**Hand-over after the visit to the marine institute's instrument workshop**

They need an undulating towed instrument carrier: a body that a ship pulls behind it and that steers itself up and down through the water while its sensors log. The workshop will build and look after these for its own survey ships, 12 a year. Repairs happen on board, so pieces must come apart with ordinary tools and wear parts must be easy to buy. It is a middle-priced product: cost counts, but a lost vehicle costs more.

**Work**
- Follows a programmed depth profile in the top 50 m at 5 to 15 knots.
- Electronics to IP68, and they must survive 200 m.
- Cable pull is 5 kN in a full dive at 15 knots; waves can double it for a moment.
- If power fails, the steering must stay where it was.

**What it carries**
- Their CTD probe (48 mm diameter, 295 long) and fluorometer (48 mm, 260 long), both in fresh flowing water.
- 25 kg of payload. Their plankton sampler, 291 wide, 235 long and 140 high, must go in from above without disturbing the electronics.
- Connections for at least 25 more analogue signals and 6 more serial instruments.

**What it connects to**
- The ships' 8 mm galvanised armoured cable, up to 500 m, with five cores of 0.5 mm².
- 120 V DC from the deck unit, not earthed. The loads aboard may draw 67 W together, not counting losses in the supply.

**Handling**
- At most 1.2 m long, 0.9 m wide and 0.5 m high with the towing gear off, to suit their deck crate.
- At most 90 kg in air without payload.
- One person in gloves opens it on deck without tools.
- It stands by itself on a wet, moving deck, and takes knocks from the ship's side.

The designer's answer:

**What the water does to it**

At 15 knots (7.7 m/s) the dynamic pressure is ½ × 1,025 × 7.7² = 30 kPa. With the 5 kN pull, the 10 kN snatch and 2 MPa at 200 m, that settles most of the sizes.

The first choice is wet or dry. A sealed body would put 2 MPa on its lid: 0.33 m² carries 660 kN. So the body floods, and only two housings stay dry, one for the servo and one for the logger.

The second is where the cable pulls. An eye at the nose is simplest, but in a steep dive it would lift 5 kN about 270 mm ahead of the depressor channel that pulls the body down, 1.35 kN·m. Two tail planes of 165 × 128 mm at a lift coefficient of 0.6 give 386 N each, on a lever of 570 mm: 0.44 kN·m. They would lose. So a yoke straddles the body and turns freely on two pivots at y 733 (y runs forward from the tail), over the depressor channel. The pull passes through the pivots, and the planes only have to pitch the body.

**A plastic hull on a steel frame**

The side plates are 20 mm polyethylene, routed, with fins, skids and lid grooves in one piece. They don't corrode, they weigh nothing in water, and they take knocks. But polyethylene creeps, and in 25 K it moves 4 mm a metre against steel. So seven 16 mm square bars of 316 sit 6 mm deep in seats in the plates, and their M5 screws clamp through flanged steel sleeves. The long steel doublers inside the plates are fixed near the pivots and have wide holes further off. Floor, tail panels and nose fairing stop 1.2 mm short of the plates.

Each plate has a skid at the tail as deep as its front one. With the front skids alone the vehicle would rest nose up, and laden it might rock 5° on a slope of about 3°. Bare polyethylene slides on wet steel, so rubber soles, 15 mm thick, are screwed under both skids through steel sleeves.

At 12 a year no mould pays. Plates and floor are routed, steel is mostly laser-cut or sawn, round pieces are turned, and the nose is polypropylene sheet bent hot. Only the flow cell round the sensors, with its elbow and chamber, is printed, in PA12.

The lid is 3 mm stainless sheet that slides out forward under the folded yoke. A hand knob locks it. Ahead of its grooves the flow lifts about 0.06 m² at half the dynamic pressure, roughly 1 kN, so four hooks on its front edge slide into notches in the nose ribs.

**The tow path**

The cable takes two turns round a 92 mm drum. At a friction of 0.15 that leaves 5 / 6.6 = 0.8 kN for the clamp behind it.

Each pivot pin carries 2.5 kN on a lever of 28 mm, from the steel block in the plate to the arm's middle: 70 N·m on 398 mm³, 176 MPa, and 351 in a snatch. Annealed 316 yields at 205, so the pin is a bought 16 mm shoulder screw of class A4-80, good for 600. It stands 25 mm deep in the block and the 10 mm doubler behind it. Six holes at 22 mm pitch let the crew trim the tow point.

The yoke is welded from 32 × 22 mm flat bar in duplex steel 1.4462. Under load the arms toe in until their bushes rest on the plates with about 0.6 kN. At the toe of the neck gusset the strut then sees 2.5 × 212 − 0.6 × 535 = 209 N·m, or 81 MPa on 2,581 mm³. With the weld toe I estimate 190 MPa in a snatch. 316 yields at 205, too thin a margin for a yoke the vehicle also hangs from; duplex is dearer but good for 450. If nothing propped the arms, the toe would see 530 / 209 × 190 = 482 and yield.

Pivots and plane shaft run in catalogue bushes, so worn ones are easy to replace. Bought flanges are too thin to prop the arms, so a boss welded to each arm brings its bush within 0.5 mm of the plate.

A dropped yoke lands on a 20 mm bar held in two polyurethane buffers.

**Turning the planes, and holding them**

The shaft lies at the planes' quarter chord. With the lift 20 mm off it, the pair needs 2 × 386 × 0.02 = 15 N·m at 15 knots; I rate the drive at 20. Direct planetary drive would be more efficient, but would need a brake to hold without power. A worm with a 4.3° lead should hold by itself, though narrowly.

A 24 V, 30 W motor drives a 50:1 head and a 40:1 worm. At the current limit, 0.07 N·m × 50 × 0.7 × 40 × 0.41 gives 40 N·m; cold and from rest I expect 26. At 3,000 rpm the planes move 9°/s, so the full ±20° takes 4.4 s.

The hardest stall, 46 N·m, sizes the train. Worm thrust is 46 / 0.030 = 1.5 kN against 7.9 kN for the weaker angular contact bearing. The 50 mm crank pushes the rod with up to 46 / (0.05 × cos 25°) = 1,015 N, at the stops. The 15 mm output shaft sees 69 MPa in plain torsion on its full section, about 170 MPa with bending by my estimate. 316 yields at 205, so fatigue at the crank's keyseats must be worked out before release. Limit sensors act at ±22°, and a pin in a slot stops the wheel at ±25°.

The gear case is milled and the worm hardened and ground; the bronze wheel is bought, since throated teeth need a hob. One shaft turns both planes, so there is no roll control. Bent 12 mm tubes guard the planes.

**Dry tubes and a long cable**

The housings are hard-anodised 6061, 100 mm bore and 5 mm wall: 2 × 55 / 5 = 22 MPa at 200 m. Each cap has two O-rings, and the output shaft two seals rated 25 bar. Acetal saddles keep the aluminium off the steel frame, and zinc anodes protect it.

The cable's loop is 36 Ω. Sending 24 V would need 2.8 A and lose 100 V on the way. At 120 V, 67 W aboard takes 76 W into the converter: 0.85 A, with 90 V left at the vehicle, and the converter works down to 43 V. The cable's tail is strapped to the port arm, and a lead spliced to it enters through a gland. Each supply, link or sensor circuit has its own number of connector pins, so plugs can't be swapped.

**Putting it together**

Soles, doublers, buffers and sleeves go on each plate first. The bars go into the port plate, the plane shaft through its bush, and the starboard plate closes the frame. Guards, tail, floor, nose and planes follow. The finished servo drops in from above, bolts through the side and gets its pushrod; then come the logger, sensors, duct, lid and yoke. The pivot nuts are captive, so the yoke comes off with the lid shut.

**Against the brief**

The new cable head asked for at the end holds up the release.

- *Profile to 50 m at 5 to 15 knots:* to be tested at sea. Plane torque is enough by calculation, even cold. Whether it reaches 50 m against the cable's drag has yet to be calculated.
- *200 m, IP68:* to be tested under pressure.
- *5 kN, 10 kN in a snatch:* to be tested by a pull. The margin at the neck is 190 against 450 MPa, and it counts on the bushes propping the arms, so their 0.5 mm gap must stay small. One pull doesn't show fatigue: the welds' life in waves needs its own sum first.
- *Holds without power:* to be tested. Run in and warm, the worm's efficiency may reach 0.47, close to the 0.5 where it would stop locking. If it creeps, the motor must get a brake.
- *CTD and fluorometer in fresh water:* both fit; the flow is to be tested. A little inlet water leaks into the bay.
- *Payload 25 kg:* met. All of it on one rail's 80 mm overhang gives 20 N·m on at least 189 mm³ beside the countersunk screw, 106 MPa at most against 205; on both rails it is half that, which leaves room for the ship's motion.
- *Sampler:* met. The opening is 244 mm long, with 296 between the cable plugs and 166 from rails to lid. The lid and bay duct come out first, and the sampler's own tunnel must then pass water on to the sensors.
- *Signals:* met for analogue, with 31; seven serial fit only if they speak RS-485. Any on RS-232 need converters, so the workshop must say what its six speak.
- *120 V, 67 W over 500 m of the ships' cable:* met by calculation. The converter is isolated, so the supply stays unearthed.
- *Size:* met, 1,036 × 774 × 431 mm over guards, soles and fins, within 1,200 × 900 × 500.
- *Mass:* met on estimate. The pieces add up to about 81 kg, and what the new head adds must fit in the 9 kg left.
- *Opening in gloves:* to be tested. It needs no tool, but the yoke must be folded back first.
- *Standing on deck:* to be tested. It stands level on its four soles. By my estimate its weight lies 180 mm above the deck and 215 mm inside the soles, so it tips sideways only at atan(215 / 180) = 50°. A slope of 15° asks for a friction of tan 15° = 0.27; I expect 0.4 from wet rubber, but until the grip on a wet slope is tested it needs lashing. The model rounds the skids' edges by 6 mm on both sides, which leaves each 20 mm wide sole only 8 mm to bear on, and it may roll sideways: under the soles the edges must stay square.
- *Knocks:* to be tested.
- *Repair on board:* met for bolted pieces, bushes, seals and rod ends; missed for the worm wheel, which is made to order and must be kept as a spare, and for a bent yoke, which needs a welder, so a spare yoke sails along. Will the workshop accept stocked spares for both? That is still open.
- *Cost:* not costed; pieces and hours have to be priced before release.

The drum is only 11.5 cable diameters. That keeps the head small but tires the armour, so the crew must crop the cable and make it off anew from time to time. Its zinc also corrodes where it lies bare on the duplex, so the new head must insulate it. At launch and recovery the vehicle may hang from that bend, so a safe hold on the cable is missed. Even a drum of 20 diameters would strike the tail with the yoke folded back, so a bought helical grip must hold the cable straight in the drum's place, on a head to suit. How the grip is fixed, where it lies with the yoke folded back and how the cable's tail leaves it have yet to be worked out; the model doesn't have this head.

design.py (build123d, millimetres) builds the pieces and their assembly, and ends with product, the parts list, where each made piece names the folder of its shop programs. Its other words: bodies: what moves as one, the first standing still; joins: how the copies of a body hold; joints: a tree, each at 0 in the pose drawn; holds_by: the pair that keeps a setting, or hand, or load; stops: copies that meet at the end of a range; loops: pins that close a linkage; couples: gears, screws, belts and cables; cables: drawn only; order: each copy with the way it comes from, and how far; show: about six seconds of the product at work; in_place: wound, tied or threaded where it sits; carries: the load of its use; yearly: how many are made in a year; spec: the ratings, loads, sizes and flows of such a product; lead: screwed in along its way; drives: what moves each axis; tools: tool points with their payload. Part 1 of 4:

FILE: design.py
"""A flooded instrument carrier that a ship tows by a yoke, and that a servo flies up and down by two tail planes."""
import functools
from math import acos, asin, atan2, cos, degrees, hypot, pi, radians, sin, sqrt, tan

from build123d import *


# Hull sizes: x to starboard, y forward from the tail, z up from the belly line.
# ---- Side plates
LENGTH, HALF_INSIDE, PLATE_T, PLATE_EDGE_R = 1000, 215, 20, 6
HALF_OUTSIDE = HALF_INSIDE + PLATE_T
FIN_TOP, FIN_LENGTH, FIN_ROOT, FIN_ROOT_R = 365, 177, 260, 30
RAIL_TOP, RAIL_END, RAIL_RUN_OUT = 219, 826, 846
NOSE_R, HEEL_R, CORNER_R = 99, 22, 8
SKID_DEPTH, SKID_START, SKID_HEEL, SKID_TOE, SKID_END = 51, 507, 610, 841, 857
TAIL_SKID_TOE, TAIL_SKID_END = 150, 200  # as deep as the front skid, so that the vehicle stands level
SOLE_L, SOLE_T, SOLE_TAPER, SOLE_SCREW, SOLE_YS = 120, 15, 8, 38, (84, 770)  # rubber under both skids
MID_Z, TOP_ROW_Z, LOW_ROW_Z = 103, 186, 20
STATIONS = [116 + 174 * k for k in range(5)]
TAIL_BAR_Y, FRONT_BAR_Y = 160, STATIONS[-1]
SADDLE_YS, BALLAST_BOLT, BALLAST_SCREW = (339, 522), (703, MID_Z), (927, 54)
TOW_Z, TOW_PITCH, PIVOT_Y = 187, 22, 733
PIN_D = 16
TOW_YS = [PIVOT_Y + TOW_PITCH * k for k in range(-3, 3)]
HEAD_SINK = 10
BAR_SEAT_DEPTH, SADDLE_SEAT_DEPTH, SEAT_PLAY, SEAT_R, DOG_BONE_D = 6, 2, 0.1, 5, 3  # seats in the plates locate the cross members and the housings' saddles
# Polyethylene keeps no preload, so the M5 screws of plates and tail panels stand in flanged steel sleeves: body, flange, its thickness, length
FRAME_SLEEVE, TAIL_SLEEVE, SCREW_WAY = (8.5, 12, 1.5, 7), (7.5, 10, 1, 13), 5.2
# In 25 K polyethylene moves 4 mm a metre against steel. The tow block anchors each doubler, and the middle screws the floor;
# the far screws stand in wide holes under heavy washers, only run up to touch, and floor, panels and fairing keep clear of the plates
WIDE_HOLE, SIDE_GAP, FLOOR_SINK = {5: 9.5, 6: 8.5}, 1.2, (14.5, 5)
BLOCK_T, BLOCK_H, BLOCK_PLAY = 15, 25.4, 0.3  # a steel block behind the tow holes, let into the plate
BEAD_LAND, BEAD_DEPTH = 6, 4  # room in the plate for the block's fillet weld
# The lead's gland sits in a reducer; both stay on the lead, and the reducer's hole in the port plate passes the plug
GLAND_AT, GLAND_D, GLAND_THREAD, GLAND_H, REDUCER_D, REDUCER_THREAD, REDUCER_H = (650, 118), 12, 15, 19, 25, 14, 5
# ---- Lid, which slides out forward in two grooves
LID_Z, LID_T, LID_TONGUE, LID_GAP, LID_WRAP, LID_TAPER = 200, 3, 5, 0.5, 40, 10
LID_LEAD_IN, LID_RAMP, LID_SLOT = 20, 2, 4  # tapered rear corners, a ramp on the tail panel, and a slot for the knob's stud
GROOVE_PLAY, GROOVE_DEPTH = (0.2, 0.5), 6  # the tongues have play below and above, so only the plates' seats set the frame's height
GROOVE_Z, GROOVE_W = LID_Z - GROOVE_PLAY[0], LID_T + sum(GROOVE_PLAY)
EDGE_BREAK = 0.5  # ground on the cut edges of lid and depressor; smaller pieces are tumbled
NOTCH_W, NOTCH_Y, NOTCH_R = 110, 895, 20
KNOB_D, KNOB_H, KNOB_STUD, KNOB_POCKET, TOMMY_D, TOMMY_L, TOMMY_Z = 26, 38, 22, (18, 12), 4, 45, 17
# ---- Tail
TAIL_Z, TAIL_EDGE, PANEL_T = 89.5, 19.5, 20
TAIL_ANGLE = {1: 35, -1: 32}  # upper and lower panel
LID_START = (LID_Z - TAIL_Z - TAIL_EDGE) / tan(radians(TAIL_ANGLE[1]))
VENT_D, VENT_PITCH, VENT_COUNT, VENT_S = 18, 80, 5, 112
TAIL_SCREW_XS, EDGE_SCREW_S, TOP_SCREW_S, UNDER_SCREW_S = (-160, 0, 160), 12, 143, 40
WEDGE_FROM, WEDGE_TO = 12, 62
LEDGE_L, LEDGE_FROM, LEDGE_BOTTOM = 40, 120, 158
TAIL_DRAIN_D, TAIL_DRAIN_X, TAIL_DRAIN_S = 26, 45, 88
INSERT_D, INSERT_PITCH, INSERT_L, INSERT_HOLE = 9, 2, 12, (7.2, 17)  # steel threads for the panels' screws
NUT_PLATE_X, NUT_PLATE_T, NUT_PLATE_FROM, NUT_PLATE_LOW = 200, 6, 43, 86  # in slots of the wedge, for the guards' rear feet
# ---- Frame, floor, nose and weights
BAR, BAR_SADDLE_X, BAR_NOSE_X, BAR_RAIL_X, BAR_SKIN_X = 16, 62, 110, 158, 185
DOUBLER_T, DOUBLER_FROM, DOUBLER_KNEE, DOUBLER_TO, DOUBLER_LOW, DOUBLER_CHIN, DOUBLER_NOSE = 10, 275, 625, 915, 170, 143, 138
FLOOR_Z, FLOOR_T, SKIN_GAP, DRAIN_D, DRAIN_X, LAP = 2, 10, 0.3, 20, 90, 20
FAIRING_T, FAIRING_Y, FAIRING_FROM = 6, 898, FRONT_BAR_Y - LAP / 2
FAIRING_R, FAIRING_Z = (LID_Z - FLOOR_Z) / 2, (LID_Z + FLOOR_Z) / 2
LID_R, LID_CURVE_Y = FAIRING_R, FAIRING_Y  # pushed home, the lid's curl lies on the fairing
RIB_XS, RIB_SLOT_W = (BAR_SADDLE_X, 184.5), 28  # ribs of the fairing's own sheet, each side of the middle; the stop bar passes them free
# The flow round the nose lifts the lid's curl. Four hooks, folded back from its edge, pass slots in the fairing and slide into notches in the ribs
HOOK_W, HOOK_FLAT, HOOK_R, HOOK_L = 30, 4, 4, 16
HOOK_PLAY, HOOK_ROOM, HOOK_LEAD_IN, HOOK_SLOT_ANGLE = 0.5, 2.5, 6, 12  # over a hook; beside and under it; the notch's ramp; the slot's length round the nose
HOOK_XS = [s * x for x in ((NOTCH_W + HOOK_W) / 2, RIB_XS[1]) for s in (1, -1)]
INLET_D, INLET_WALL, INLET_L = 50, 3.7, FAIRING_Y + FAIRING_R - FAIRING_FROM  # stock pipe SDR 13.6, wide enough for the bay duct to slide through
BALLAST_T, BALLAST_FROM, BALLAST_TO, BALLAST_LOW, BALLAST_HIGH, BALLAST_NOSE_R = 6, 680, 945, 36, 116, 20
CHANNEL_T, CHANNEL_R, CHANNEL_FROM, CHANNEL_TO, CHANNEL_H, CHANNEL_W = 6, 10, 614, 836, 48, 428
SPACER_D, SPACER_WALL, SPACER_L = 16, 4, CHANNEL_H - CHANNEL_T
# The bay is open to the sky for 244, from the housings' caps to the fairing. A plankton sampler 291 wide, 235 long and 140 high goes straight down between the rails' rows of holes
BAY_FROM, BAY_TO = 558, FAIRING_FROM
RACK_W, RACK_T, RACK_L, RACK_PITCH, RACK_FIRST, RACK_COUNT = 45, 6, 268, 50, 12, 5
# ---- Guards: x from the plate's face, z from the plane shaft
GUARD_D, GUARD_WALL, GUARD_OUT, GUARD_HALF, GUARD_FRONT_R, GUARD_REAR_R = 12, 2, 146, 93, 20, 52
GUARD_FRONT_Y, GUARD_REAR_Y, FOOT_T = 232, -60, 8
FOOT_Y, FOOT_Z, FOOT_L, FOOT_H, FOOT_SCREW, FOOT_R = 329, 84, 46, 26, 16, 3
BACKING_H, BACKING_T = 13, 3
FRONT_LEG_PLAY, REAR_LEG_PLAY, LEG_SOCKET_R = 0.3, 0.1, (4, 6)  # round a rail's end in its foot; the socket's radii at the tube's end and under its lean
REAR_FOOT_FROM, REAR_FOOT_TO, REAR_FOOT_LOW, REAR_FOOT_HIGH, REAR_LEG, REAR_SCREW = 6, 60, 23, 26, (18, 11), (50, 9)
# ---- Dive planes and their shaft
SHAFT_Y, SHAFT_D, STUB_D, STUB_L = 163, 20, 16, 112
PLANE_ROOT, PLANE_SPAN, PLANE_NOSE, PLANE_TAIL, PLANE_T, PLANE_NOSE_R, PLANE_CROWN, PLANE_EDGE = 250, 128, 42, 123, 28, 5.5, 5, 2
PLANE_PINS, PLANE_PIN_L = (35, 65, 95), 30
PLANE_SET, PLANE_TRAVEL, PLANE_SWITCH, PLANE_STOP = 3, 20, 22, 25
BUSH_D, BUSH_FLANGE_D, BUSH_FLANGE_T, BUSH_PLAY = 23, 30, 1.5, 0.1  # bought; the flange lies inboard, where the shaft's collar keeps it in
COLLAR_D, COLLAR_T, END_FLOAT = 34, 12, 0.7
THROW, LEVER_T, LEVER_X, LEVER_HUB_R, CRANK_HUB_R, LEVER_TIP_R, KEY_L, CRANK_KEY_L = 50, 20, 65, 19, 16, 10, 25, 22
ROD_END_L, ROD_END_D, BALL_D, BALL_W, PUSHROD_L = 36, 24, 16, 12, 55  # rod ends to ISO 12240-4 series K
# ---- Yoke: y along the arms from the pivots, z up from their middle
YOKE_REST, YOKE_SWING = -1.5, 172.93  # under tow it stands at 0 to 100; on deck it folds back onto the plates
ARM_W, ARM_T, ARM_OUT, ELBOW_Y, ELBOW_ANGLE, EYE_D = 32, 22, 269, 342, 47, 18
HEAD_GAP, CHEEK_T = 30, 6
HEAD_HALF = HEAD_GAP / 2 + CHEEK_T
STRUT_L = (ARM_OUT - HEAD_HALF) / sin(radians(ELBOW_ANGLE))
NECK_Y = ELBOW_Y + STRUT_L * cos(radians(ELBOW_ANGLE))
CHEEK_FROM, CHEEK_TO, CHEEK_R, DRUM_Y, DRUM_Z = 540, 762, 55, 672, 48
DRUM_D, DRUM_BORE, DRUM_SPIGOT = 92, 70, 78
GUSSET_LEG, GUSSET_T, GUSSET_TOE = 45, ARM_W, 2  # flush with the bars
SOCKET_L, SOCKET_D, SOCKET_DEPTH = 40, 16, 22
SOCKET_WAY, SOCKET_MOUTH = 9, 13  # a bell mouth of R80 leads the cable onto the drum
CLAMP_L, CLAMP_H, CLAMP_CAP_W, CLAMP_SCREW_X, CLAMP_SCREW_Y, CLAMP_GAP, CLAMP_FLARE = 64, 15, 28, 9.5, 14, 2, (10, 1.5)
CLAMP_Y = CHEEK_FROM + CLAMP_L / 2
CLAMP_WASHER = (5.3, 9, CLAMP_GAP)  # rubber; it holds the cap up, and yields when the screws press it on the cable
TOW_CABLE_D, SLEEVE_D, SLEEVE_TIP_D, SLEEVE_R, SLEEVE_BEND = 8, 20, 11, 380, 30
CABLE_Z = -ARM_W / 2 + CLAMP_H + CLAMP_GAP / 2
VEE_DEPTH = TOW_CABLE_D / sqrt(2) - CLAMP_GAP / 2
TIE_W, TIE_T, ARM_TIE_Y, STRUT_TIE_S = 16, 1.5, 268, 180
BOSS_D, PIN_HEAD_D, PIN_HEAD_T = 26, 24, 11
PIVOT_FLANGE, PIVOT_BUSH_L, PIVOT_GAP, PIVOT_PROUD = (24, 1), 12, 0.5, 0.2  # two bought bushes in each arm; gap to the plate, and how far the outer flange stands out of its sink
PIN_L, PIN_PLAY, TOW_HOLE_PLAY, PIN_THREAD, PIN_RELIEF, PIN_SOCKET = 65, 0.05, 0.3, (12, 18), (9.2, 4), (8, 6)  # shoulder screw to ISO 7379
KEEPER_W, KEEPER_T, KEEPER_TOP, KEEPER_BOTTOM, KEEPER_DROP, NUT_POCKET, NUT_CROWN_D = 35, 16, 12.5, 37.5, 31, (22, 18.3, 13.7), 17.5
PEG_D, PEG_L, PEG_Y = 20, 42, 897
# Both pegs are the ends of one bar. It lies in a buffer in each plate, and slots in the doublers guide it and end its stroke
PEG_STROKE, PEG_GUIDE_W, PEG_SLOT_W = 13, 21, 23
BUFFER_T, BUFFER_FOOT, BUFFER_HEAD, BUFFER_BELOW, BUFFER_ABOVE, BUFFER_R, BUFFER_GRIP = 12, 48, 28, 40, 16, 6, 0.6
BUFFER_POCKET_DEPTH, BUFFER_PLAY = 15, 0.2  # the pocket leaves the buffer room to bulge
PEG_FLOAT, PEG_WASHER, PEG_CIRCLIP, PEG_GROOVE_W = 0.3, (20.1, 28, 2), (19, 24.2, 1.2), 1.3  # DIN 988 and DIN 471 for 20
PEG_Z = TOW_Z + (PEG_Y - PIVOT_Y) * tan(radians(YOKE_REST)) - (ARM_W + PEG_D) / 2 / cos(radians(YOKE_REST))
# ---- Pressure housings of servo and logger, rated to 200 m
POD_X, POD_Z, TUBE_FROM, TUBE_L, TUBE_D, TUBE_BORE = 138, 88, 316, 229, 110, 100
SPIGOT_L, SPIGOT_PLAY, FLANGE_T, RECESS_D, WEB_TOP, LOCK_SCREW_Z = 26, 0.07, 10, 76, 4, 5  # 100 H8/f7
MOUTH_D, MOUTH_L, MOUTH_RAMP = 102, 8, 20  # the O-rings pass the screw holes free, and are squeezed on the ramp behind them
BELT_D, TUBE_FLAT, PRY_X, PRY_DEPTH = 113, 53.5, 51.5, 3  # shoulders and a flat for the saddles; two slots to lever each cap off
CAP_GROOVES, CAP_GROOVE_W, CAP_GROOVE_D = (11.5, 18.5), 4.8, 94.4  # for O-rings of 3.53 section
PORT_D, PORT_PITCH, PORTS, ANODE_AT = 11.11, 1.27, ((-21, -21), (21, -21)), (0, -38)  # 7/16-20 UNF, with a flat face for the connectors' O-rings
PORT_CONE_D, PORT_CONE_L, PORT_CONE_ANGLE, STUD_L = 12.4, 2.4, 12, 11  # the middle port is to SAE J1926-1, size 4, on both faces
TRANSDUCER_L, TEST_PLUG_HEAD = 28, (14.5, 3)
SENSOR_PORTS, PAYLOAD_PORT, PAYLOAD_PORT_D, AFT_ANODE_AT, CASE_ANODE_AT = ((-24, -16), (24, -16)), (0, 14), 24, (0, -36), (0, -55)
CONNECTOR_L, PLUG_END, ANODE_D, ANODE_T = 25, 65, 30, 10
SADDLE_T, SADDLE_R, SADDLE_LUG, SADDLE_LUG_H, SADDLE_SLIT, SADDLE_PINCH, SADDLE_BACK, SADDLE_FOOT = 20, 67, 20, 86, 5, 75, 40, 36
TRAY_T, TRAY_W, TRAY_L, TRAY_Z, TRAY_FOOT_TOP, TRAY_CLIP, TRAY_SCREWS = 1.5, 76, 134, 22, 37, 7, ((-28, 32), (28, 32))
TRAY_NOTCH = (36, 8)  # for the payload's leads
BOARD_T, BOARD_W, BOARD_L, BOARD_FROM, BOARD_INSET, STANDOFF_L, STANDOFF_D = 1.6, 64, 124, 9, 4.5, 6, 4.2
BOARD_HOLES = [(s * (BOARD_W / 2 - BOARD_INSET), y) for y in (18, BOARD_L - 18) for s in (-1, 1)]
CONVERTER, CONVERTER_Y, CONVERTER_PITCH = (36.8, 57.9, 12.7), 67, (26.2, 47.2)  # quarter brick
# ---- Servo gearing: x forward, y up and z to starboard from the output shaft
MODULE, TEETH, CENTRES, WHEEL_T, BACKLASH, PRESSURE_ANGLE, HELIX = 1.5, 40, 40, 15, 0.15, 20, 4.3
WHEEL_PITCH_R = MODULE * TEETH / 2 / cos(radians(HELIX))
WORM_PITCH_R, LEAD = CENTRES - WHEEL_PITCH_R, round(2 * pi * WHEEL_PITCH_R / TEETH, 3)
WORM_ROOT_R, WORM_TIP_R = WORM_PITCH_R - 1.25 * MODULE, WORM_PITCH_R + MODULE
WORM_ROOT_W = LEAD / 2 - 2.5 * MODULE * tan(radians(PRESSURE_ANGLE)) + 0.1
WORM_L, WORM_SHOULDER, WORM_END, TANG, TANG_L = 30, 26, 52, 5, 11
TIP_BEARING, WORM_BEARING, OUTER_BEARING, INNER_BEARING = (10, 26, 8), (12, 28, 8), (15, 32, 9), (17, 35, 10)  # 7000 A, 7001 A, 6002, 6003
WORM_SHIM, WORM_FLOAT = (20, 28, 0.5), 0.03  # the worm's angular contact bearings stand face to face; the shim is picked for this float
WORM_MOUTH_D, WORM_WAY_D, PULLER_ROOM = 28.5, 27, (20, 4)  # each bearing passes freely to its own seat
SEAT_PRESS, BEARING_FLOAT = 0.02, 0.1
# Each bearing has one ring pressed, over an anvil, and one that slides home greased, so no press works through the balls.
# The 6003 and the 7001 are pressed on their shafts, and slide into cover and case; the 6002 and the 7000 are pressed into the case, and their shafts slide into them.
SHAFT_PRESS, SEAT_SLIDE = 0.01, 0.02
OUTPUT_SEAT_D, BLIND_JOURNAL_D = INNER_BEARING[0] + SHAFT_PRESS, OUTER_BEARING[0] - SEAT_SLIDE
WORM_SEAT_D, TIP_JOURNAL_D = WORM_BEARING[0] + SHAFT_PRESS, TIP_BEARING[0] - SEAT_SLIDE
CASE_HALF, CASE_AFT, CASE_FRONT, CASE_TOP, CASE_BOTTOM, CASE_CLIPS = 40, 44, 48, 44, 80, (22, 14, 18)
CAVITY_D, CAVITY_FLOOR, WIRE_WAY, WIRE_WAY_D = 68, 24, (17.5, 18.5), 10
OUTPUT_Y, OUTPUT_Z = TUBE_FROM - FLANGE_T - CASE_FRONT, POD_Z + CENTRES
OUTPUT_D, WHEEL_BORE, WHEEL_HUB_D, WHEEL_HUB_END, WHEEL_D, RING_SEAT_D, RING_Z, RING = 15, 18, 30, -22, 64.6, 19, 12, (27, 6)
LAND_D, LAND_RAMP, COVER_DOWEL = 16.95, 3, (3, 12)  # hard chrome brings the seals' land to 17
COVER_FLANGE_D, COVER_FLANGE_T, COVER_SCREW_R, COVER_FACE, COVER_BOSS_D, COVER_END = 87, 6, 38.5, -11, 38, -51
COVER_GROOVES, SMALL_GROOVE_W, SMALL_GROOVE_DEPTH, SEAL, SEAL_SEAT, BACK_UP_T = (-36, -28), 3.3, 2, (17, 28, 7), -35, 1
STOP_R, STOP_PIN, STOP_SLOT_W, STOP_SLOT_DEPTH, WHEEL_KEY_Z = 23, (6, 20), 6.5, 5.5, -7
STOP_ANGLE = 90  # from the wheel's keyway: the stop pin is pressed in under teeth that never meet the worm
FACE_GROOVE_R, CASE_SCREW_R, CASE_SCREW_ANGLES = 33, 27, (15, 165, 225, 315)
GEARHEAD_D, GEARHEAD_L, MOTOR_D, MOTOR_L, MOTOR_PILOT_D, MOTOR_SCREW_R, MOTOR_SHAFT_D, MOTOR_SHAFT_L = 42, 45, 40, 112, 25, 18, 8, 20
DISC_D, DISC_HOLE_D, DISC_SCREW_R, DISC_SCREW_ANGLES, DISC_SPACER, ANGLE_SENSOR_R = 63, 21, 26.5, (20, 170, 255), 3, 16
SWITCH_LEAD = 7  # degrees before its sensor at which the limit magnet gives the set 32 mT
LINK_L = hypot(OUTPUT_Y - SHAFT_Y, OUTPUT_Z - MID_Z)
LINK_ANGLE = degrees(atan2(OUTPUT_Z - MID_Z, OUTPUT_Y - SHAFT_Y))
CRANK_NEUTRAL = round(LINK_ANGLE + 90)
CRANK_ANGLE = CRANK_NEUTRAL + PLANE_SET
# ---- CTD and fluorometer
SENSOR_D, SENSOR_X, SENSOR_FROM, CTD_L, FLUOROMETER_L = 48, 28, 250, 295, 260
CRADLE_W, CRADLE_H, CRADLE_T = 146, 64, 20
SENSOR_Z = LOW_ROW_Z + BAR / 2 + CRADLE_H / 2
# A cell round both sensing ends takes the water of the nose inlet, and lets it out through the floor.
CELL_FROM, CELL_TO, CELL_BACK, CELL_R, CELL_WALL, CELL_EAR_T = 478, BAY_FROM - 2, 10, 28, 3, 4
CELL_ELBOW_Y, CELL_MOUTH_Y, CELL_SOCKET, CELL_COLLAR, CELL_SLIT, CELL_LUG = 506, CELL_TO, 24, 14, 2, (9, 37, 30)
OUTLET_D, OUTLET_Y = 32, 534
DUCT_D, DUCT_WALL, DUCT_FROM, DUCT_L = 40, 2.4, CELL_MOUTH_Y - CELL_SOCKET, 295  # it slides out through the inlet when a sampler's tunnel takes its place

# ---- Standard parts
PITCH = {3: 0.5, 4: 0.7, 5: 0.8, 6: 1, 8: 1.25, 12: 1.75}
CLEAR = {3: 3.4, 4: 4.5, 5: 5.5, 6: 6.6, 8: 9}
HEAD = {3: (5.5, 2.5), 4: (7, 3), 5: (8.5, 4), 6: (10, 5), 8: (13, 6)}  # ISO 4762: head, key
COUNTERBORE = {3: 6.5}
WASHER = {6: (6.4, 12, 1.6), 8: (8.4, 16, 1.6), 12: (13, 24, 2.5)}
WIDE_WASHER, BONDING_WASHER = (5.3, 15, 2), (4.3, 8, 0.5)  # DIN 7349 for M5; DIN 6798 for M4
KEY = {5: (3, 2.3), 6: (3.5, 2.8)}  # DIN 6885: depth in shaft and hub
ON_FLOOR = (Align.CENTER, Align.CENTER, Align.MIN)
HANGING = (Align.CENTER, Align.CENTER, Align.MAX)
UP, DOWN = (0, 0, 1), (0, 0, -1)
HANDS = (1, -1)  # starboard, port


def polar(r, angle):
    return r * cos(radians(angle)), r * sin(radians(angle))


def hole(at, along, d, depth, through=True, **more):
    """A drilled hole. more: counterbore (d, depth), countersink (d at the face), ream."""
    return dict(at=tuple(at), along=tuple(along), d=d, depth=depth, through=through, **more)


def tapped(at, along, m, depth, through=False, pitch=None):
    pitch = pitch or PITCH[m]
    return hole(at, along, round((m - pitch) * 20) / 20, depth + (0 if through else 3 * pitch), through, tap=m, tap_depth=depth, pitch=pitch)


def cut_holes(holes):
    for h in holes:
        with Locations(Plane(h["at"], z_dir=-Vector(h["along"]))):
            Cylinder(h["d"] / 2, h["depth"], align=HANGING, mode=Mode.SUBTRACT)
            if not h["through"] and not h.get("flat"):
                with Locations((0, 0, -h["depth"])):
                    Cone(0, h["d"] / 2, 0.3 * h["d"], align=HANGING, mode=Mode.SUBTRACT)
            if "tap" in h:
                Cylinder(h["tap"] / 2, h["tap_depth"], align=HANGING, mode=Mode.SUBTRACT)
            if "counterbore" in h:
                Cylinder(h["counterbore"][0] / 2, h["counterbore"][1], align=HANGING, mode=Mode.SUBTRACT)
            if "countersink" in h:
                Cone(h["d"] / 2, h["countersink"] / 2, (h["countersink"] - h["d"]) / 2, align=HANGING, mode=Mode.SUBTRACT)


def sunk(at, along, m, depth):
    """Clearance for a countersunk screw, ISO 10642."""
    return hole(at, along, CLEAR[m], depth, countersink=round(2.24 * m, 2))


def stepped(start, steps, bore=False, lead_in=0.5):
    """Points (diameter, z) of a shaft or a bore from start through steps (diameter, end); every outer corner has a lead-in."""
    points, way = [], 1 if bore else -1
    for k, (d, end) in enumerate(steps):
        c = min(lead_in, (end - start) / 3)
        proud = [not 0 <= n < len(steps) or way * (steps[n][0] - d) > 0 for n in (k - 1, k + 1)]
        size = [c if not 0 <= n < len(steps) else min(c, abs(steps[n][0] - d) / 4) for n in (k - 1, k + 1)]
        if d:
            points += [(d + 2 * way * size[0], start), (d, start + size[0])] if proud[0] else [(d, start)]
            points += [(d, end - size[1]), (d + 2 * way * size[1], end)] if proud[1] else [(d, end)]
        else:
            points += [(0, start), (0, end)]
        start = end
    return points


def turned(start, outside, inside=None, grooves=(), lead_in=0.5):
    """A turned piece: its steps outside and inside along z, and its grooves (from, to, root diameter)."""
    return dict(outside=stepped(start, outside, False, lead_in), inside=stepped(start, inside or [(0, outside[-1][1])], True, lead_in), grooves=list(grooves))


def revolve_profile(shape):
    with BuildSketch(Plane.XZ) as half:
        Polygon(*[(d / 2, z) for d, z in shape["outside"] + shape["inside"][::-1]], align=None)
        for z0, z1, root in shape["grooves"]:
            with Locations((root / 2, z0)):
                Rectangle(root, z1 - z0, align=Align.MIN, mode=Mode.SUBTRACT)
    revolve(half.sketch, Axis.Z)


def turned_piece(shape, holes=()):
    with BuildPart() as piece:
        revolve_profile(shape)
        cut_holes(holes)
    return piece.part


def rounded_outline(corners):
    """A face through corners (x, y) or (x, y, radius)."""
    with BuildSketch() as outline:
        Polygon(*[c[:2] for c in corners], align=None)
        for x, y, r in (c for c in corners if len(c) == 3):
            fillet(outline.vertices().sort_by_distance((x, y, 0))[0], r)
    return outline.sketch


def flat_piece(outline, thickness, holes=()):
    with BuildPart() as piece:
        extrude(outline, thickness, dir=UP)
        cut_holes(holes)
    return piece.part


def strip(section, length, holes=()):
    """A length of one section (y, z), centred along x."""
    with BuildPart() as piece:
        with BuildSketch(Plane.YZ):
            Polygon(*section, align=None)
        extrude(amount=length / 2, both=True)
        cut_holes(holes)
    return piece.part


def rectangle(w, h):
    return [(-w / 2, -h / 2), (w / 2, -h / 2), (w / 2, h / 2), (-w / 2, h / 2)]


def pipe(d, wall, length):
    with BuildPart() as piece:
        Cylinder(d / 2, length, align=ON_FLOOR)
        Hole(d / 2 - wall)
    return piece.part


# ================================================================ Hull
def flanged_sleeve(d, flange_d, flange_t, length):
    """It hangs from the underside of its flange."""
    return {**turned(-length, [(d - 0.05, 0), (flange_d, flange_t)], lead_in=0.2), "inside": [(SCREW_WAY, -length), (SCREW_WAY, flange_t)]}


def sleeve_hole(at, along, sleeve, depth):
    """For a sleeve whose end meets steel at that depth."""
    d, flange_d, _, length = sleeve
    return hole(at, along, d, depth, counterbore=(flange_d + 0.5, depth - length))


def make_frame_sleeve():
    """At 4 N m its screw clamps it on the cross member with 4 kN, 135 MPa. Seat and sleeve bear on 130 mm2 of the plate: 4.6 MPa at 600 N an end."""
    return turned_piece(flanged_sleeve(*FRAME_SLEEVE))


def make_tail_sleeve():
    """At 2 N m its screw clamps it on the thread insert."""
    return turned_piece(flanged_sleeve(*TAIL_SLEEVE))


FOOT_SCREWS = [(FOOT_Y + s * FOOT_SCREW, MID_Z + up * FOOT_Z) for up in (1, -1) for s in (-1, 1)]
REAR_FOOT_SCREWS = [(REAR_SCREW[0], MID_Z + up * REAR_SCREW[1]) for up in (1, -1)]
BARS = [(y, LOW_ROW_Z) for y in STATIONS] + [(TAIL_BAR_Y, TOP_ROW_Z), (FRONT_BAR_Y, TOP_ROW_Z)]
DOUBLER_SCREWS = [(y, TOP_ROW_Z) for y in STATIONS[1:4]]
SLIDING_SCREWS, FIXED_SCREW = DOUBLER_SCREWS[:2], DOUBLER_SCREWS[2]
SADDLE_BOLTS = [(y, MID_Z) for y in SADDLE_YS]
SEAT_HALF = BAR / 2 + SEAT_PLAY
DOG_BONE = SEAT_HALF - DOG_BONE_D / sqrt(8) + 0.05


@functools.cache
def side_outline():
    nose_y = LENGTH - NOSE_R
    with BuildSketch() as outline:
        with BuildLine():
            Polyline((nose_y, 2 * NOSE_R), (RAIL_RUN_OUT, 2 * NOSE_R), (RAIL_END, RAIL_TOP), (FIN_ROOT, RAIL_TOP), (FIN_LENGTH, FIN_TOP), (0, FIN_TOP), (0, -SKID_DEPTH), (TAIL_SKID_TOE, -SKID_DEPTH), (TAIL_SKID_END, 0),
                     (SKID_START, 0), (SKID_HEEL, -SKID_DEPTH), (SKID_TOE, -SKID_DEPTH), (SKID_END, 0), (nose_y, 0))
            ThreePointArc((nose_y, 0), (LENGTH, NOSE_R), (nose_y, 2 * NOSE_R))
        make_face()
        for corner, r in (((FIN_ROOT, RAIL_TOP), FIN_ROOT_R), ((0, -SKID_DEPTH), HEEL_R)):
            fillet(outline.vertices().sort_by_distance(corner)[0], r)
        for corner in ((RAIL_RUN_OUT, 2 * NOSE_R), (RAIL_END, RAIL_TOP), (FIN_LENGTH, FIN_TOP), (0, FIN_TOP), (TAIL_SKID_TOE, -SKID_DEPTH), (TAIL_SKID_END, 0), (SKID_START, 0), (SKID_HEEL, -SKID_DEPTH), (SKID_TOE, -SKID_DEPTH), (SKID_END, 0)):
            fillet(outline.vertices().sort_by_distance(corner)[0], CORNER_R)
    return outline.sketch


def block_outline(play=0):
    with BuildSketch() as outline:
        with Locations(((TOW_YS[0] + TOW_YS[-1]) / 2, TOW_Z)):
            SlotCenterToCenter(TOW_YS[-1] - TOW_YS[0], BLOCK_H + 2 * play)
    return outline.sketch


def bead_outline():
    """Round the block's ends and underside; it runs out in the lid's groove."""
    low, high = TOW_Z - BLOCK_H / 2 - BEAD_LAND, GROOVE_Z + GROOVE_W / 2
    with BuildSketch() as outline:
        with Locations(((TOW_YS[0] + TOW_YS[-1]) / 2, (low + high) / 2)):
            RectangleRounded(TOW_YS[-1] - TOW_YS[0] + BLOCK_H + 2 * BEAD_LAND, high - low, CORNER_R)
    return outline.sketch


def bar_seat():
    with BuildSketch() as seat:
        Rectangle(2 * SEAT_HALF, 2 * SEAT_HALF)
        with GridLocations(2 * DOG_BONE, 2 * DOG_BONE, 2, 2):
            Circle(DOG_BONE_D / 2)
    return seat.sketch


def saddle_seat(y):
    with BuildSketch() as seat:
        with Locations((y, POD_Z)):
            RectangleRounded(SADDLE_T + 2 * SEAT_PLAY, 2 * (SADDLE_BACK + SEAT_R + 1), SEAT_R)
    return seat.sketch


def peg_slot(width):
    """The stop bar's way down, from where it rests."""
    with BuildSketch() as slot:
        with Locations((PEG_Y, PEG_Z - PEG_STROKE / 2)):
            SlotCenterToCenter(PEG_STROKE, width, rotation=90)
    return slot.sketch


def buffer_pocket():
    with BuildSketch() as pocket:
        with Locations((PEG_Y, PEG_Z - BUFFER_BELOW)):
            RectangleRounded(BUFFER_FOOT + 2 * BUFFER_PLAY, BUFFER_BELOW + BUFFER_ABOVE + 2 * BUFFER_PLAY, BUFFER_R, align=(Align.CENTER, Align.MIN))
    return pocket.sketch


def side_holes(hand):
    """The plate's inner face is z = 0, its outer face z = hand x PLATE_T."""
    def through(p, d, **more):
        return hole((*p, hand * PLATE_T), (0, 0, -hand), d, PLATE_T, **more)
    holes = [sleeve_hole((*p, hand * PLATE_T), (0, 0, -hand), FRAME_SLEEVE, PLATE_T - seat) for places, seat in ((BARS, BAR_SEAT_DEPTH), (DOUBLER_SCREWS + [BALLAST_SCREW], 0)) for p in places]
    holes += [through(p, CLEAR[8], counterbore=(WASHER[8][1] + 0.5, HEAD_SINK)) for p in SADDLE_BOLTS + [BALLAST_BOLT]]
    holes += [through(p, CLEAR[5]) for p in FOOT_SCREWS + REAR_FOOT_SCREWS] + [through((y, TOW_Z), PIN_D + TOW_HOLE_PLAY) for y in TOW_YS]
    holes += [through((SHAFT_Y, MID_Z), BUSH_D)]
    holes += [hole((y + s * SOLE_SCREW, -SKID_DEPTH, hand * PLATE_T / 2), (0, 1, 0), *INSERT_HOLE, False) for y in SOLE_YS for s in HANDS]
    return holes + ([tapped((*GLAND_AT, -PLATE_T), UP, REDUCER_D, PLATE_T, True, 1.5)] if hand < 0 else [])


def side_plate(hand):
    with BuildPart() as plate:
        extrude(side_outline(), PLATE_T, dir=UP)
        fillet(plate.edges().filter_by(Plane.XY), PLATE_EDGE_R)
        with Locations((0, GROOVE_Z, 0)):
            Box(LID_CURVE_Y, GROOVE_W, GROOVE_DEPTH, align=Align.MIN, mode=Mode.SUBTRACT)
        extrude(block_outline(BLOCK_PLAY), BLOCK_T, dir=UP, mode=Mode.SUBTRACT)
        extrude(bead_outline(), BEAD_DEPTH, dir=UP, mode=Mode.SUBTRACT)
        extrude(buffer_pocket(), BUFFER_POCKET_DEPTH, dir=UP, mode=Mode.SUBTRACT)
        extrude(peg_slot(PEG_SLOT_W), PLATE_T, dir=UP, mode=Mode.SUBTRACT)
        for p in BARS:
            extrude(Pos(*p) * bar_seat(), BAR_SEAT_DEPTH, dir=UP, mode=Mode.SUBTRACT)
        for y in SADDLE_YS:
            extrude(saddle_seat(y), SADDLE_SEAT_DEPTH, dir=UP, mode=Mode.SUBTRACT)
        if hand < 0:
            mirror(about=Plane.XY, mode=Mode.REPLACE)
        cut_holes(side_holes(hand))
    return plate.part


def make_starboard_plate():
    return side_plate(1)


def make_port_plate():
    return side_plate(-1)


SOLE = [(-SOLE_L / 2, 0), (SOLE_TAPER - SOLE_L / 2, -SOLE_T), (SOLE_L / 2 - SOLE_TAPER, -SOLE_T), (SOLE_L / 2, 0)]
SOLE_HOLES = [sleeve_hole((0, s * SOLE_SCREW, -SOLE_T), UP, FRAME_SLEEVE, SOLE_T) for s in HANDS]


def make_skid_sole():
    """Cut from rubber strip. Flanged sleeves hold it, and its screws clamp them on the thread inserts."""
    return strip(SOLE, PLATE_T, SOLE_HOLES)


LID_HALF = HALF_INSIDE - LID_GAP
LID_EDGE = [(LID_HALF, LID_START), (HALF_INSIDE + LID_TONGUE, LID_START + LID_LEAD_IN), (HALF_INSIDE + LID_TONGUE, RAIL_END), (LID_HALF, RAIL_END + LID_TAPER)]


def knob_slot():
    with BuildSketch() as slot:
        with Locations((0, FRONT_BAR_Y)):
            SlotCenterToCenter(LID_SLOT, CLEAR[6], rotation=90)
    return slot.sketch


def on_curl(r, angle=LID_WRAP, beyond=0):
    """The point (y, z) at that radius and angle from the top of the lid's curl, and so far on along its tangent."""
    c, s = polar(1, angle)
    return LID_CURVE_Y + r * s + beyond * c, LID_Z - LID_R + r * c - beyond * s


HOOK_Y, HOOK_Z = on_curl(LID_R - HOOK_R, beyond=HOOK_FLAT)  # the middle of the fold


def hook_section():
    """It grows out of the curl's last degree; its leg points aft, the way that the lid slides home."""
    with BuildSketch() as section:
        with BuildLine():
            roots, tips = [], []
            for t in (0, LID_T):
                root = ThreePointArc(*[on_curl(LID_R + t, LID_WRAP - back) for back in (1, 0.5, 0)])
                flat = Line(root @ 1, on_curl(LID_R + t, beyond=HOOK_FLAT))
                fold = TangentArc(flat @ 1, (HOOK_Y, HOOK_Z - HOOK_R - t), tangent=flat % 1)
                leg = Line(fold @ 1, fold @ 1 - (HOOK_L, 0))
                roots.append(root @ 0)
                tips.append(leg @ 1)
            Line(*roots)
            Line(*tips)
        make_face()
    return section.sketch


def make_lid():
    with BuildPart() as lid:
        with BuildSketch(Plane.XY.offset(LID_Z)):
            Polygon(*[(s * x, y) for s in HANDS for x, y in (LID_EDGE + [(LID_HALF, LID_CURVE_Y)])[::s]], align=None)
        extrude(amount=LID_T)
        revolve(lid.faces().sort_by(Axis.Y)[-1], Axis((0, LID_CURVE_Y, LID_Z - LID_R), (-1, 0, 0)), LID_WRAP)
        with BuildSketch(Plane.XY.offset(LID_Z - LID_R)):  # finger notch
            with Locations((0, NOTCH_Y + LID_R)):
                RectangleRounded(NOTCH_W, 2 * LID_R, NOTCH_R)
        extrude(amount=2 * LID_R, mode=Mode.SUBTRACT)
        skins = lid.faces().filter_by(Plane.XY) + lid.faces().filter_by(GeomType.CYLINDER).sort_by(SortBy.AREA)[-2:]
        chamfer([edge for edge in skins.edges() if skins.edges().count(edge) == 1], EDGE_BREAK)
        extrude(Pos(0, 0, LID_Z) * knob_slot(), LID_T, mode=Mode.SUBTRACT)
        for x in HOOK_XS:
            extrude(Plane.YZ.offset(x) * hook_section(), HOOK_W / 2, both=True)
    return lid.part


KNOB = turned(-KNOB_STUD, [(6, 0), (KNOB_D, KNOB_H)], [(0, KNOB_H - KNOB_POCKET[1]), (KNOB_POCKET[0], KNOB_H)], [(-2, 0, 4.6)], 0.8)
KNOB_HOLES = [hole((KNOB_D / 2, 0, TOMMY_Z), (-1, 0, 0), TOMMY_D - SEAT_PRESS, KNOB_D, ream=True)]


def make_lid_knob():
    return turned_piece(KNOB, KNOB_HOLES)


def on_tail(x, s, up=1, under=0):
    """The point s along the outer face of the upper (1) or lower (-1) tail panel and so far under it, and the way in."""
    c, n = polar(1, TAIL_ANGLE[up])
    return (x, s * c + under * n, TAIL_Z + up * (TAIL_EDGE + s * n - under * c)), (0, n, -up * c)


def tail_section(up, under, y=None, z=None):
    """The point at y, or at z, that lies so far under a tail panel's outer face."""
    (_, y0, z0), _ = on_tail(0, 0, up, under)
    slope = up * tan(radians(TAIL_ANGLE[up]))
    return (y0 + (z - z0) / slope, z) if y is None else (y, z0 + (y - y0) * slope)


TAIL_FRONT, UNDER_FRONT = TAIL_BAR_Y - BAR / 2 - SKIN_GAP, STATIONS[0] - BAR / 2 - SKIN_GAP
PANEL_L = 2 * (HALF_INSIDE - SIDE_GAP)
TAIL_PANEL = [(0, TAIL_Z), tail_section(1, PANEL_T, z=TAIL_Z), tail_section(1, PANEL_T, TAIL_FRONT), (TAIL_FRONT, LID_Z - LID_RAMP), (LID_START, LID_Z), (0, TAIL_Z + TAIL_EDGE)]
UNDER_PANEL = [(0, TAIL_Z), (0, TAIL_Z - TAIL_EDGE), tail_section(-1, 0, UNDER_FRONT), tail_section(-1, PANEL_T, UNDER_FRONT), tail_section(-1, PANEL_T, z=TAIL_Z)]
WEDGE = [tail_section(up, PANEL_T, y) for y, up in ((WEDGE_FROM, -1), (WEDGE_TO, -1), (WEDGE_TO, 1), (WEDGE_FROM, 1))]
LEDGE_TOP, LEDGE_TO = TOP_ROW_Z - BAR / 2, TAIL_BAR_Y + BAR / 2
LEDGE = [(LEDGE_FROM, LEDGE_BOTTOM), (LEDGE_TO, LEDGE_BOTTOM), (LEDGE_TO, LEDGE_TOP), tail_section(1, PANEL_T, z=LEDGE_TOP), tail_section(1, PANEL_T, LEDGE_FROM)]
TAIL_SCREWS = [(x, EDGE_SCREW_S, 1) for x in TAIL_SCREW_XS] + [(x, UNDER_SCREW_S, -1) for x in TAIL_SCREW_XS] + [(0, TOP_SCREW_S, 1)]


def panel_screw_holes(side):
    return [sleeve_hole(*on_tail(x, s, up), TAIL_SLEEVE, PANEL_T) for x, s, up in TAIL_SCREWS if up == side]


TAIL_PANEL_HOLES = panel_screw_holes(1) + [hole(*on_tail(VENT_PITCH * (k - VENT_COUNT // 2), VENT_S), VENT_D, PANEL_T) for k in range(VENT_COUNT)]
UNDER_PANEL_HOLES = panel_screw_holes(-1) + [hole(*on_tail(s * TAIL_DRAIN_X, TAIL_DRAIN_S, -1), TAIL_DRAIN_D, PANEL_T) for s in HANDS]
INSERTS = [on_tail(x, s, up, PANEL_T) for x, s, up in TAIL_SCREWS]
WEDGE_HOLES = [hole(*p, *INSERT_HOLE, False) for p in INSERTS[:-1]] + [hole((s * HALF_INSIDE, *p), (-s, 0, 0), CLEAR[5], 20, False) for s in HANDS for p in REAR_FOOT_SCREWS]
LEDGE_HOLES = [hole(*INSERTS[-1], INSERT_HOLE[0], INSERT_L + 2, False), hole((0, TAIL_BAR_Y, LEDGE_BOTTOM), UP, CLEAR[6], LEDGE_TOP - LEDGE_BOTTOM)]
NUT_PLATE = [(NUT_PLATE_FROM, NUT_PLATE_LOW), (WEDGE_TO, NUT_PLATE_LOW), tail_section(1, PANEL_T + 0.3, WEDGE_TO), tail_section(1, PANEL_T + 0.3, NUT_PLATE_FROM)]
NUT_PLATE_HOLES = [tapped((*p, NUT_PLATE_T), DOWN, 5, NUT_PLATE_T, True) for p in REAR_FOOT_SCREWS]
NUT_SLOT_XS = [s * (NUT_PLATE_X + NUT_PLATE_T / 2) for s in HANDS]


def make_tail_panel():
    return strip(TAIL_PANEL, PANEL_L, TAIL_PANEL_HOLES)


def make_under_panel():
    return strip(UNDER_PANEL, PANEL_L, UNDER_PANEL_HOLES)


def make_tail_wedge():
    with BuildPart() as wedge:
        add(strip(WEDGE, 2 * HALF_INSIDE, WEDGE_HOLES))
        with BuildSketch(Plane.XZ.offset(-WEDGE_TO)):  # slots for the nut plates, open at the top
            with Locations(*[(x, NUT_PLATE_LOW + WEDGE_TO / 2) for x in NUT_SLOT_XS]):
                SlotCenterToCenter(WEDGE_TO, NUT_PLATE_T, rotation=90)
        extrude(amount=WEDGE_TO - NUT_PLATE_FROM, mode=Mode.SUBTRACT)
    return wedge.part


def make_nut_plate():
    """The rear foot's screws clamp side plate and wedge against it."""
    return flat_piece(rounded_outline(NUT_PLATE), NUT_PLATE_T, NUT_PLATE_HOLES)


def make_tail_ledge():
    return strip(LEDGE, LEDGE_L, LEDGE_HOLES)


def make_bay_duct():
    return pipe(DUCT_D, DUCT_WALL, DUCT_L)


def make_inlet_duct():
    return pipe(INLET_D, INLET_WALL, INLET_L)


BAR_HALF = HALF_INSIDE + BAR_SEAT_DEPTH
BAR_HOLES = [tapped((s * BAR_HALF, 0, 0), (-s, 0, 0), 5, 18) for s in HANDS]
BAR_HOLES += [tapped((x, 0, BAR / 2), DOWN, 6, BAR, True) for x in (0, *(s * x for x in (BAR_SADDLE_X, BAR_NOSE_X, BAR_RAIL_X, BAR_SKIN_X) for s in HANDS))]


def make_cross_member():
    return strip(rectangle(BAR, BAR), 2 * BAR_HALF, BAR_HOLES)


DOUBLER_TOP, DOUBLER_STEP, DOUBLER_LOBE_TOP = LID_Z - 0.3, FAIRING_FROM - 1, TOP_ROW_Z - BAR / 2 - 0.5

DOUBLER = [(DOUBLER_FROM, DOUBLER_LOW, 5), (DOUBLER_KNEE, DOUBLER_LOW, 20), (DOUBLER_KNEE + DOUBLER_LOW - DOUBLER_CHIN, DOUBLER_CHIN, 10), (BALLAST_FROM, DOUBLER_CHIN, 10),
           (BALLAST_FROM, BALLAST_LOW, 10), (BALLAST_TO, BALLAST_LOW, BALLAST_NOSE_R), (BALLAST_TO, DOUBLER_NOSE, 20), (DOUBLER_TO, DOUBLER_LOBE_TOP, 20), (DOUBLER_STEP, DOUBLER_LOBE_TOP, 3), (DOUBLER_STEP, DOUBLER_TOP, 3), (DOUBLER_FROM, DOUBLER_TOP, 5)]
KEEPER_PLACES = [(TOW_YS[0] + TOW_PITCH * (k - 0.5), TOW_Z - KEEPER_DROP) for k in range(len(TOW_YS) + 1)]
DOUBLER_HOLES = [tapped((*p, DOUBLER_T), DOWN, 5, DOUBLER_T, True) for p in [FIXED_SCREW] + KEEPER_PLACES]
DOUBLER_HOLES += [hole((*p, DOUBLER_T), DOWN, d, DOUBLER_T) for d, places in ((WIDE_HOLE[5], SLIDING_SCREWS + FOOT_SCREWS[:2] + [BALLAST_SCREW]), (CLEAR[8], [BALLAST_BOLT])) for p in places]


def tow_holes(thickness):
    """Drilled and reamed through block and doubler together, after welding."""
    return [hole((y, TOW_Z, thickness), DOWN, PIN_D, thickness, ream=True) for y in TOW_YS]


def doubler_outline():
    with BuildSketch() as outline:
        add(rounded_outline(DOUBLER))
        add(peg_slot(PEG_GUIDE_W), mode=Mode.SUBTRACT)
    return outline.sketch


def make_doubler():
    """Spreads the moment of the yoke's pin over the plate's height, guides the stop bar, shuts its buffer in, and is the lid's ledge."""
    return flat_piece(doubler_outline(), DOUBLER_T, DOUBLER_HOLES + tow_holes(DOUBLER_T))


def make_tow_block():
    """It holds the pin up to 5 mm under the plate's outer face. A 4 mm fillet holds its ends and underside; the seam on top is dressed flush."""
    return flat_piece(block_outline(), BLOCK_T, tow_holes(BLOCK_T))


BALLAST = [(BALLAST_FROM, BALLAST_LOW, 10), (BALLAST_TO, BALLAST_LOW, BALLAST_NOSE_R), (BALLAST_TO, BALLAST_HIGH, 20), (BALLAST_FROM, BALLAST_HIGH, 10)]
BALLAST_HOLES = [tapped((*BALLAST_BOLT, BALLAST_T), DOWN, 8, BALLAST_T, True), hole((*BALLAST_SCREW, BALLAST_T), DOWN, WIDE_HOLE[5], BALLAST_T)]


def make_ballast():
    return flat_piece(rounded_outline(BALLAST), BALLAST_T, BALLAST_HOLES)


FLOOR_FROM, FLOOR_TO = STATIONS[0] - BAR / 2, FRONT_BAR_Y + LAP / 2
FLOOR = [(-PANEL_L / 2, FLOOR_FROM), (PANEL_L / 2, FLOOR_FROM), (PANEL_L / 2, FLOOR_TO), (-PANEL_L / 2, FLOOR_TO)]
FLOOR_SCREWS = [(0, y) for y in STATIONS[:4]]
EDGE_SCREWS = [(s * BAR_SKIN_X, y) for y in STATIONS[:3] for s in HANDS]
CHANNEL_SCREWS = [(s * BAR_SKIN_X, y) for y in STATIONS[3:] for s in HANDS]
FAIRING_SCREWS = [(s * x, FRONT_BAR_Y) for x in (BAR_SADDLE_X, BAR_NOSE_X) for s in HANDS]
OUTLETS = [(s * SENSOR_X, OUTLET_Y) for s in HANDS]
DRAINS = [(x, (a + b) / 2) for a, b in zip(STATIONS, STATIONS[1:]) for x in (-DRAIN_X, DRAIN_X)]
FLOOR_HOLES = [sunk((*p, 0), UP, 6, FLOOR_T) for p in FLOOR_SCREWS] + [hole((*p, 0), UP, WIDE_HOLE[6], FLOOR_T, counterbore=FLOOR_SINK) for p in EDGE_SCREWS]
FLOOR_HOLES += [hole((*p, 0), UP, d, FLOOR_T) for d, places in ((WIDE_HOLE[6], CHANNEL_SCREWS), (CLEAR[6], FAIRING_SCREWS), (DRAIN_D, DRAINS), (OUTLET_D + 1, OUTLETS)) for p in places]
REBATE_FROM = FAIRING_FROM - SKIN_GAP


def make_floor():
    with BuildPart() as floor:
        extrude(rounded_outline(FLOOR), FLOOR_T, dir=UP)
        with Locations((0, REBATE_FROM, 0)):  # rebate for the nose fairing
            Box(PANEL_L, 2 * LAP, FAIRING_T, align=(Align.CENTER, Align.MIN, Align.MIN), mode=Mode.SUBTRACT)
        cut_holes(FLOOR_HOLES)
    return floor.part


FAIRING_HOLES = [sunk((*p, LID_Z), DOWN, 6, FAIRING_T) for p in FAIRING_SCREWS] + [hole((0, FRONT_BAR_Y, LID_Z), DOWN, CLEAR[6], FAIRING_T)]
FAIRING_HOLES += [sunk((*p, FLOOR_Z), UP, 6, FAIRING_T) for p in FAIRING_SCREWS] + [hole((*p, FLOOR_Z), UP, WIDE_HOLE[6], FAIRING_T) for p in CHANNEL_SCREWS[2:]]
FAIRING_HOLES += [hole((0, FAIRING_Y + FAIRING_R, FAIRING_Z), (0, -1, 0), INLET_D, 2 * FAIRING_T)]
HOOK_SLOT_W = HOOK_W + 2 * HOOK_ROOM


def make_nose_fairing():
    with BuildPart() as fairing:
        with BuildSketch(Plane.YZ):
            for r, mode in ((FAIRING_R, Mode.ADD), (FAIRING_R - FAIRING_T, Mode.SUBTRACT)):
                with BuildSketch(mode=mode):
                    with Locations((FAIRING_Y, FAIRING_Z)):
                        Circle(r)
                        Rectangle(FAIRING_Y - FAIRING_FROM, 2 * r, align=(Align.MAX, Align.CENTER))
            with Locations((FAIRING_FROM, FAIRING_Z)):
                Rectangle(FAIRING_R, 2 * FAIRING_R, align=(Align.MAX, Align.CENTER), mode=Mode.SUBTRACT)
        extrude(amount=PANEL_L / 2, both=True)
        with BuildSketch(Plane((0, FAIRING_Y, FAIRING_Z)).rotated((90 - LID_WRAP, 0, 0))):  # slots for the lid's hooks
            with Locations(*[(x, FAIRING_R - FAIRING_T / 2) for x in HOOK_XS]):
                Rectangle(HOOK_SLOT_W, 2 * FAIRING_T)
        revolve(axis=Axis((0, FAIRING_Y, FAIRING_Z), (-1, 0, 0)), revolution_arc=HOOK_SLOT_ANGLE, mode=Mode.SUBTRACT)
        cut_holes(FAIRING_HOLES)
    return fairing.part


def hook_notch():
    """A ramp draws the lid's hook down under its roof."""
    roof, floor, end = HOOK_Z - HOOK_R + HOOK_PLAY, HOOK_Z - HOOK_R - LID_T - HOOK_ROOM, HOOK_Y - HOOK_L - 2 * HOOK_ROOM
    return rounded_outline([(end, floor, HOOK_ROOM), (HOOK_Y + HOOK_L, floor), (HOOK_Y, roof + HOOK_ROOM), (HOOK_Y - HOOK_LEAD_IN, roof), (end, roof, HOOK_ROOM)])


def rib_outline():
    """It fills the fairing, and butts on both front cross members; a notch clears the floor's lip."""
    r, aft, lip = FAIRING_R - FAIRING_T, FRONT_BAR_Y + BAR / 2, (FLOOR_TO + 1, FLOOR_Z + FLOOR_T + 1)
    top, bottom = FAIRING_Z + r, FAIRING_Z - r
    with BuildSketch() as outline:
        with BuildLine():
            Polyline((FAIRING_Y, top), (aft, top), (aft, lip[1]), lip, (lip[0], bottom), (FAIRING_Y, bottom))
            ThreePointArc((FAIRING_Y, bottom), (FAIRING_Y + r, FAIRING_Z), (FAIRING_Y, top))
        make_face()
        add(peg_slot(RIB_SLOT_W), mode=Mode.SUBTRACT)
        add(hook_notch(), mode=Mode.SUBTRACT)
    return outline.sketch


def make_nose_rib():
    """It stiffens the fairing, and holds one of the lid's hooks down."""
    return flat_piece(rib_outline(), FAIRING_T)


CHANNEL_HOLES = [sunk((*p, 0), UP, 6, CHANNEL_T) for p in CHANNEL_SCREWS]


def make_depressor_channel():
    with BuildPart() as channel:
        with BuildSketch(Plane.XZ.offset(-CHANNEL_TO)):
            with Locations((0, CHANNEL_H)):
                RectangleRounded(CHANNEL_W, 2 * CHANNEL_H, CHANNEL_R + CHANNEL_T)
                RectangleRounded(CHANNEL_W - 2 * CHANNEL_T, 2 * (CHANNEL_H - CHANNEL_T), CHANNEL_R, mode=Mode.SUBTRACT)
                Rectangle(CHANNEL_W, CHANNEL_H, align=(Align.CENTER, Align.MIN), mode=Mode.SUBTRACT)
        extrude(amount=CHANNEL_TO - CHANNEL_FROM)
        chamfer(channel.faces().filter_by(Plane.XZ).edges().filter_by(lambda edge: edge.length > 2 * CHANNEL_T), EDGE_BREAK)
        cut_holes(CHANNEL_HOLES)
    return channel.part


def make_channel_spacer():
    return pipe(SPACER_D, SPACER_WALL, SPACER_L)


RACK_MID = BAY_FROM + RACK_L / 2
RACK_HOLES = [sunk((y - RACK_MID, 0, RACK_T / 2), DOWN, 6, RACK_T) for y in STATIONS[3:]]
RACK_HOLES += [tapped((RACK_FIRST + RACK_PITCH * k - RACK_L / 2, 0, RACK_T / 2), DOWN, 6, RACK_T, True) for k in range(RACK_COUNT)]


def make_payload_rail():
    return strip(rectangle(RACK_W, RACK_T), RACK_L, RACK_HOLES)


# ================================================================ Guards
def guard_corners(up):
    return [Vector(x, y, up * z) for x, y, z in ((FOOT_T / 2, FOOT_Y, FOOT_Z), (GUARD_OUT, GUARD_FRONT_Y, GUARD_HALF), (GUARD_OUT, GUARD_REAR_Y, GUARD_HALF), (FOOT_T / 2, *REAR_LEG))]


def guard_path(up):
    """The tube's centre line; it ends in the middle of its feet."""
    points, edges = guard_corners(up), []
    start = points[0]
    for before, corner, after, r in zip(points, points[1:], points[2:], (GUARD_FRONT_R, GUARD_REAR_R)):
        u, v = (before - corner).normalized(), (after - corner).normalized()
        t = r / tan(acos(u.dot(v)) / 2)
        edges += [Edge.make_line(start, corner + u * t), Edge.make_tangent_arc(corner + u * t, -u, corner + v * t)]
        start = corner + v * t
    return edges + [Edge.make_line(start, points[-1])]


def guard_rail(up):
    path = Wire(guard_path(up))
    with BuildPart() as rail:
        with BuildSketch(Plane(path @ 0, z_dir=path % 0)):
            Circle(GUARD_D / 2)
            Circle(GUARD_D / 2 - GUARD_WALL, mode=Mode.SUBTRACT)
        sweep(path=path)
    return rail.part


def make_guard_rail_right():
    return guard_rail(1)


def make_guard_rail_left():
    return guard_rail(-1)


def leg_socket(x, y, along, play):
    """The opening, square to the foot, in which a rail's slanted end is welded; the tube floods through it."""
    lean, half = radians(Vector(along).get_angle(Vector(DOWN))), GUARD_D / 2 + play
    ends = (-GUARD_D / 2 * cos(lean) - play, FOOT_T / 2 * tan(lean) + GUARD_D / 2 / cos(lean) + play)
    corners = [(end, s * half, r) for s in HANDS for end, r in list(zip(ends, LEG_SOCKET_R))[::-s]]
    return Pos(x, y) * Rot(0, 0, degrees(atan2(-along[1], -along[0]))) * rounded_outline(corners)


def guard_foot(outline, sockets, holes):
    with BuildPart() as foot:
        extrude(rounded_outline(outline), FOOT_T, dir=UP)
        for socket in sockets:
            extrude(leg_socket(*socket), FOOT_T, dir=UP, mode=Mode.SUBTRACT)
        cut_holes(holes)
    return foot.part


LEG_DROP = FOOT_T / 2 - GUARD_OUT
FRONT_FOOT = [(*p, FOOT_R) for p in rectangle(FOOT_L, FOOT_H)]
FRONT_FOOT_HOLES = [tapped((s * FOOT_SCREW, 0, FOOT_T), DOWN, 5, FOOT_T, True) for s in HANDS]
FRONT_FOOT_SOCKETS = [(0, 0, (FOOT_Y - GUARD_FRONT_Y, 0, LEG_DROP), FRONT_LEG_PLAY)]
REAR_FOOT = [(REAR_FOOT_FROM, -REAR_FOOT_LOW, FOOT_R), (REAR_FOOT_TO, -REAR_FOOT_HIGH, FOOT_R), (REAR_FOOT_TO, REAR_FOOT_HIGH, FOOT_R), (REAR_FOOT_FROM, REAR_FOOT_LOW, FOOT_R)]
REAR_FOOT_HOLES = [sunk((REAR_SCREW[0], s * REAR_SCREW[1], FOOT_T), DOWN, 5, FOOT_T) for s in HANDS]
REAR_FOOT_SOCKETS = [(REAR_LEG[0], s * REAR_LEG[1], (REAR_LEG[0] - GUARD_REAR_Y, s * (REAR_LEG[1] - GUARD_HALF), LEG_DROP), REAR_LEG_PLAY) for s in HANDS]


def make_front_foot():
    return guard_foot(FRONT_FOOT, FRONT_FOOT_SOCKETS, FRONT_FOOT_HOLES)


BACKING = [(*p, FOOT_R) for p in rectangle(FOOT_L, BACKING_H)]
BACKING_HOLES = [hole((s * FOOT_SCREW, 0, BACKING_T), DOWN, CLEAR[5], BACKING_T) for s in HANDS]
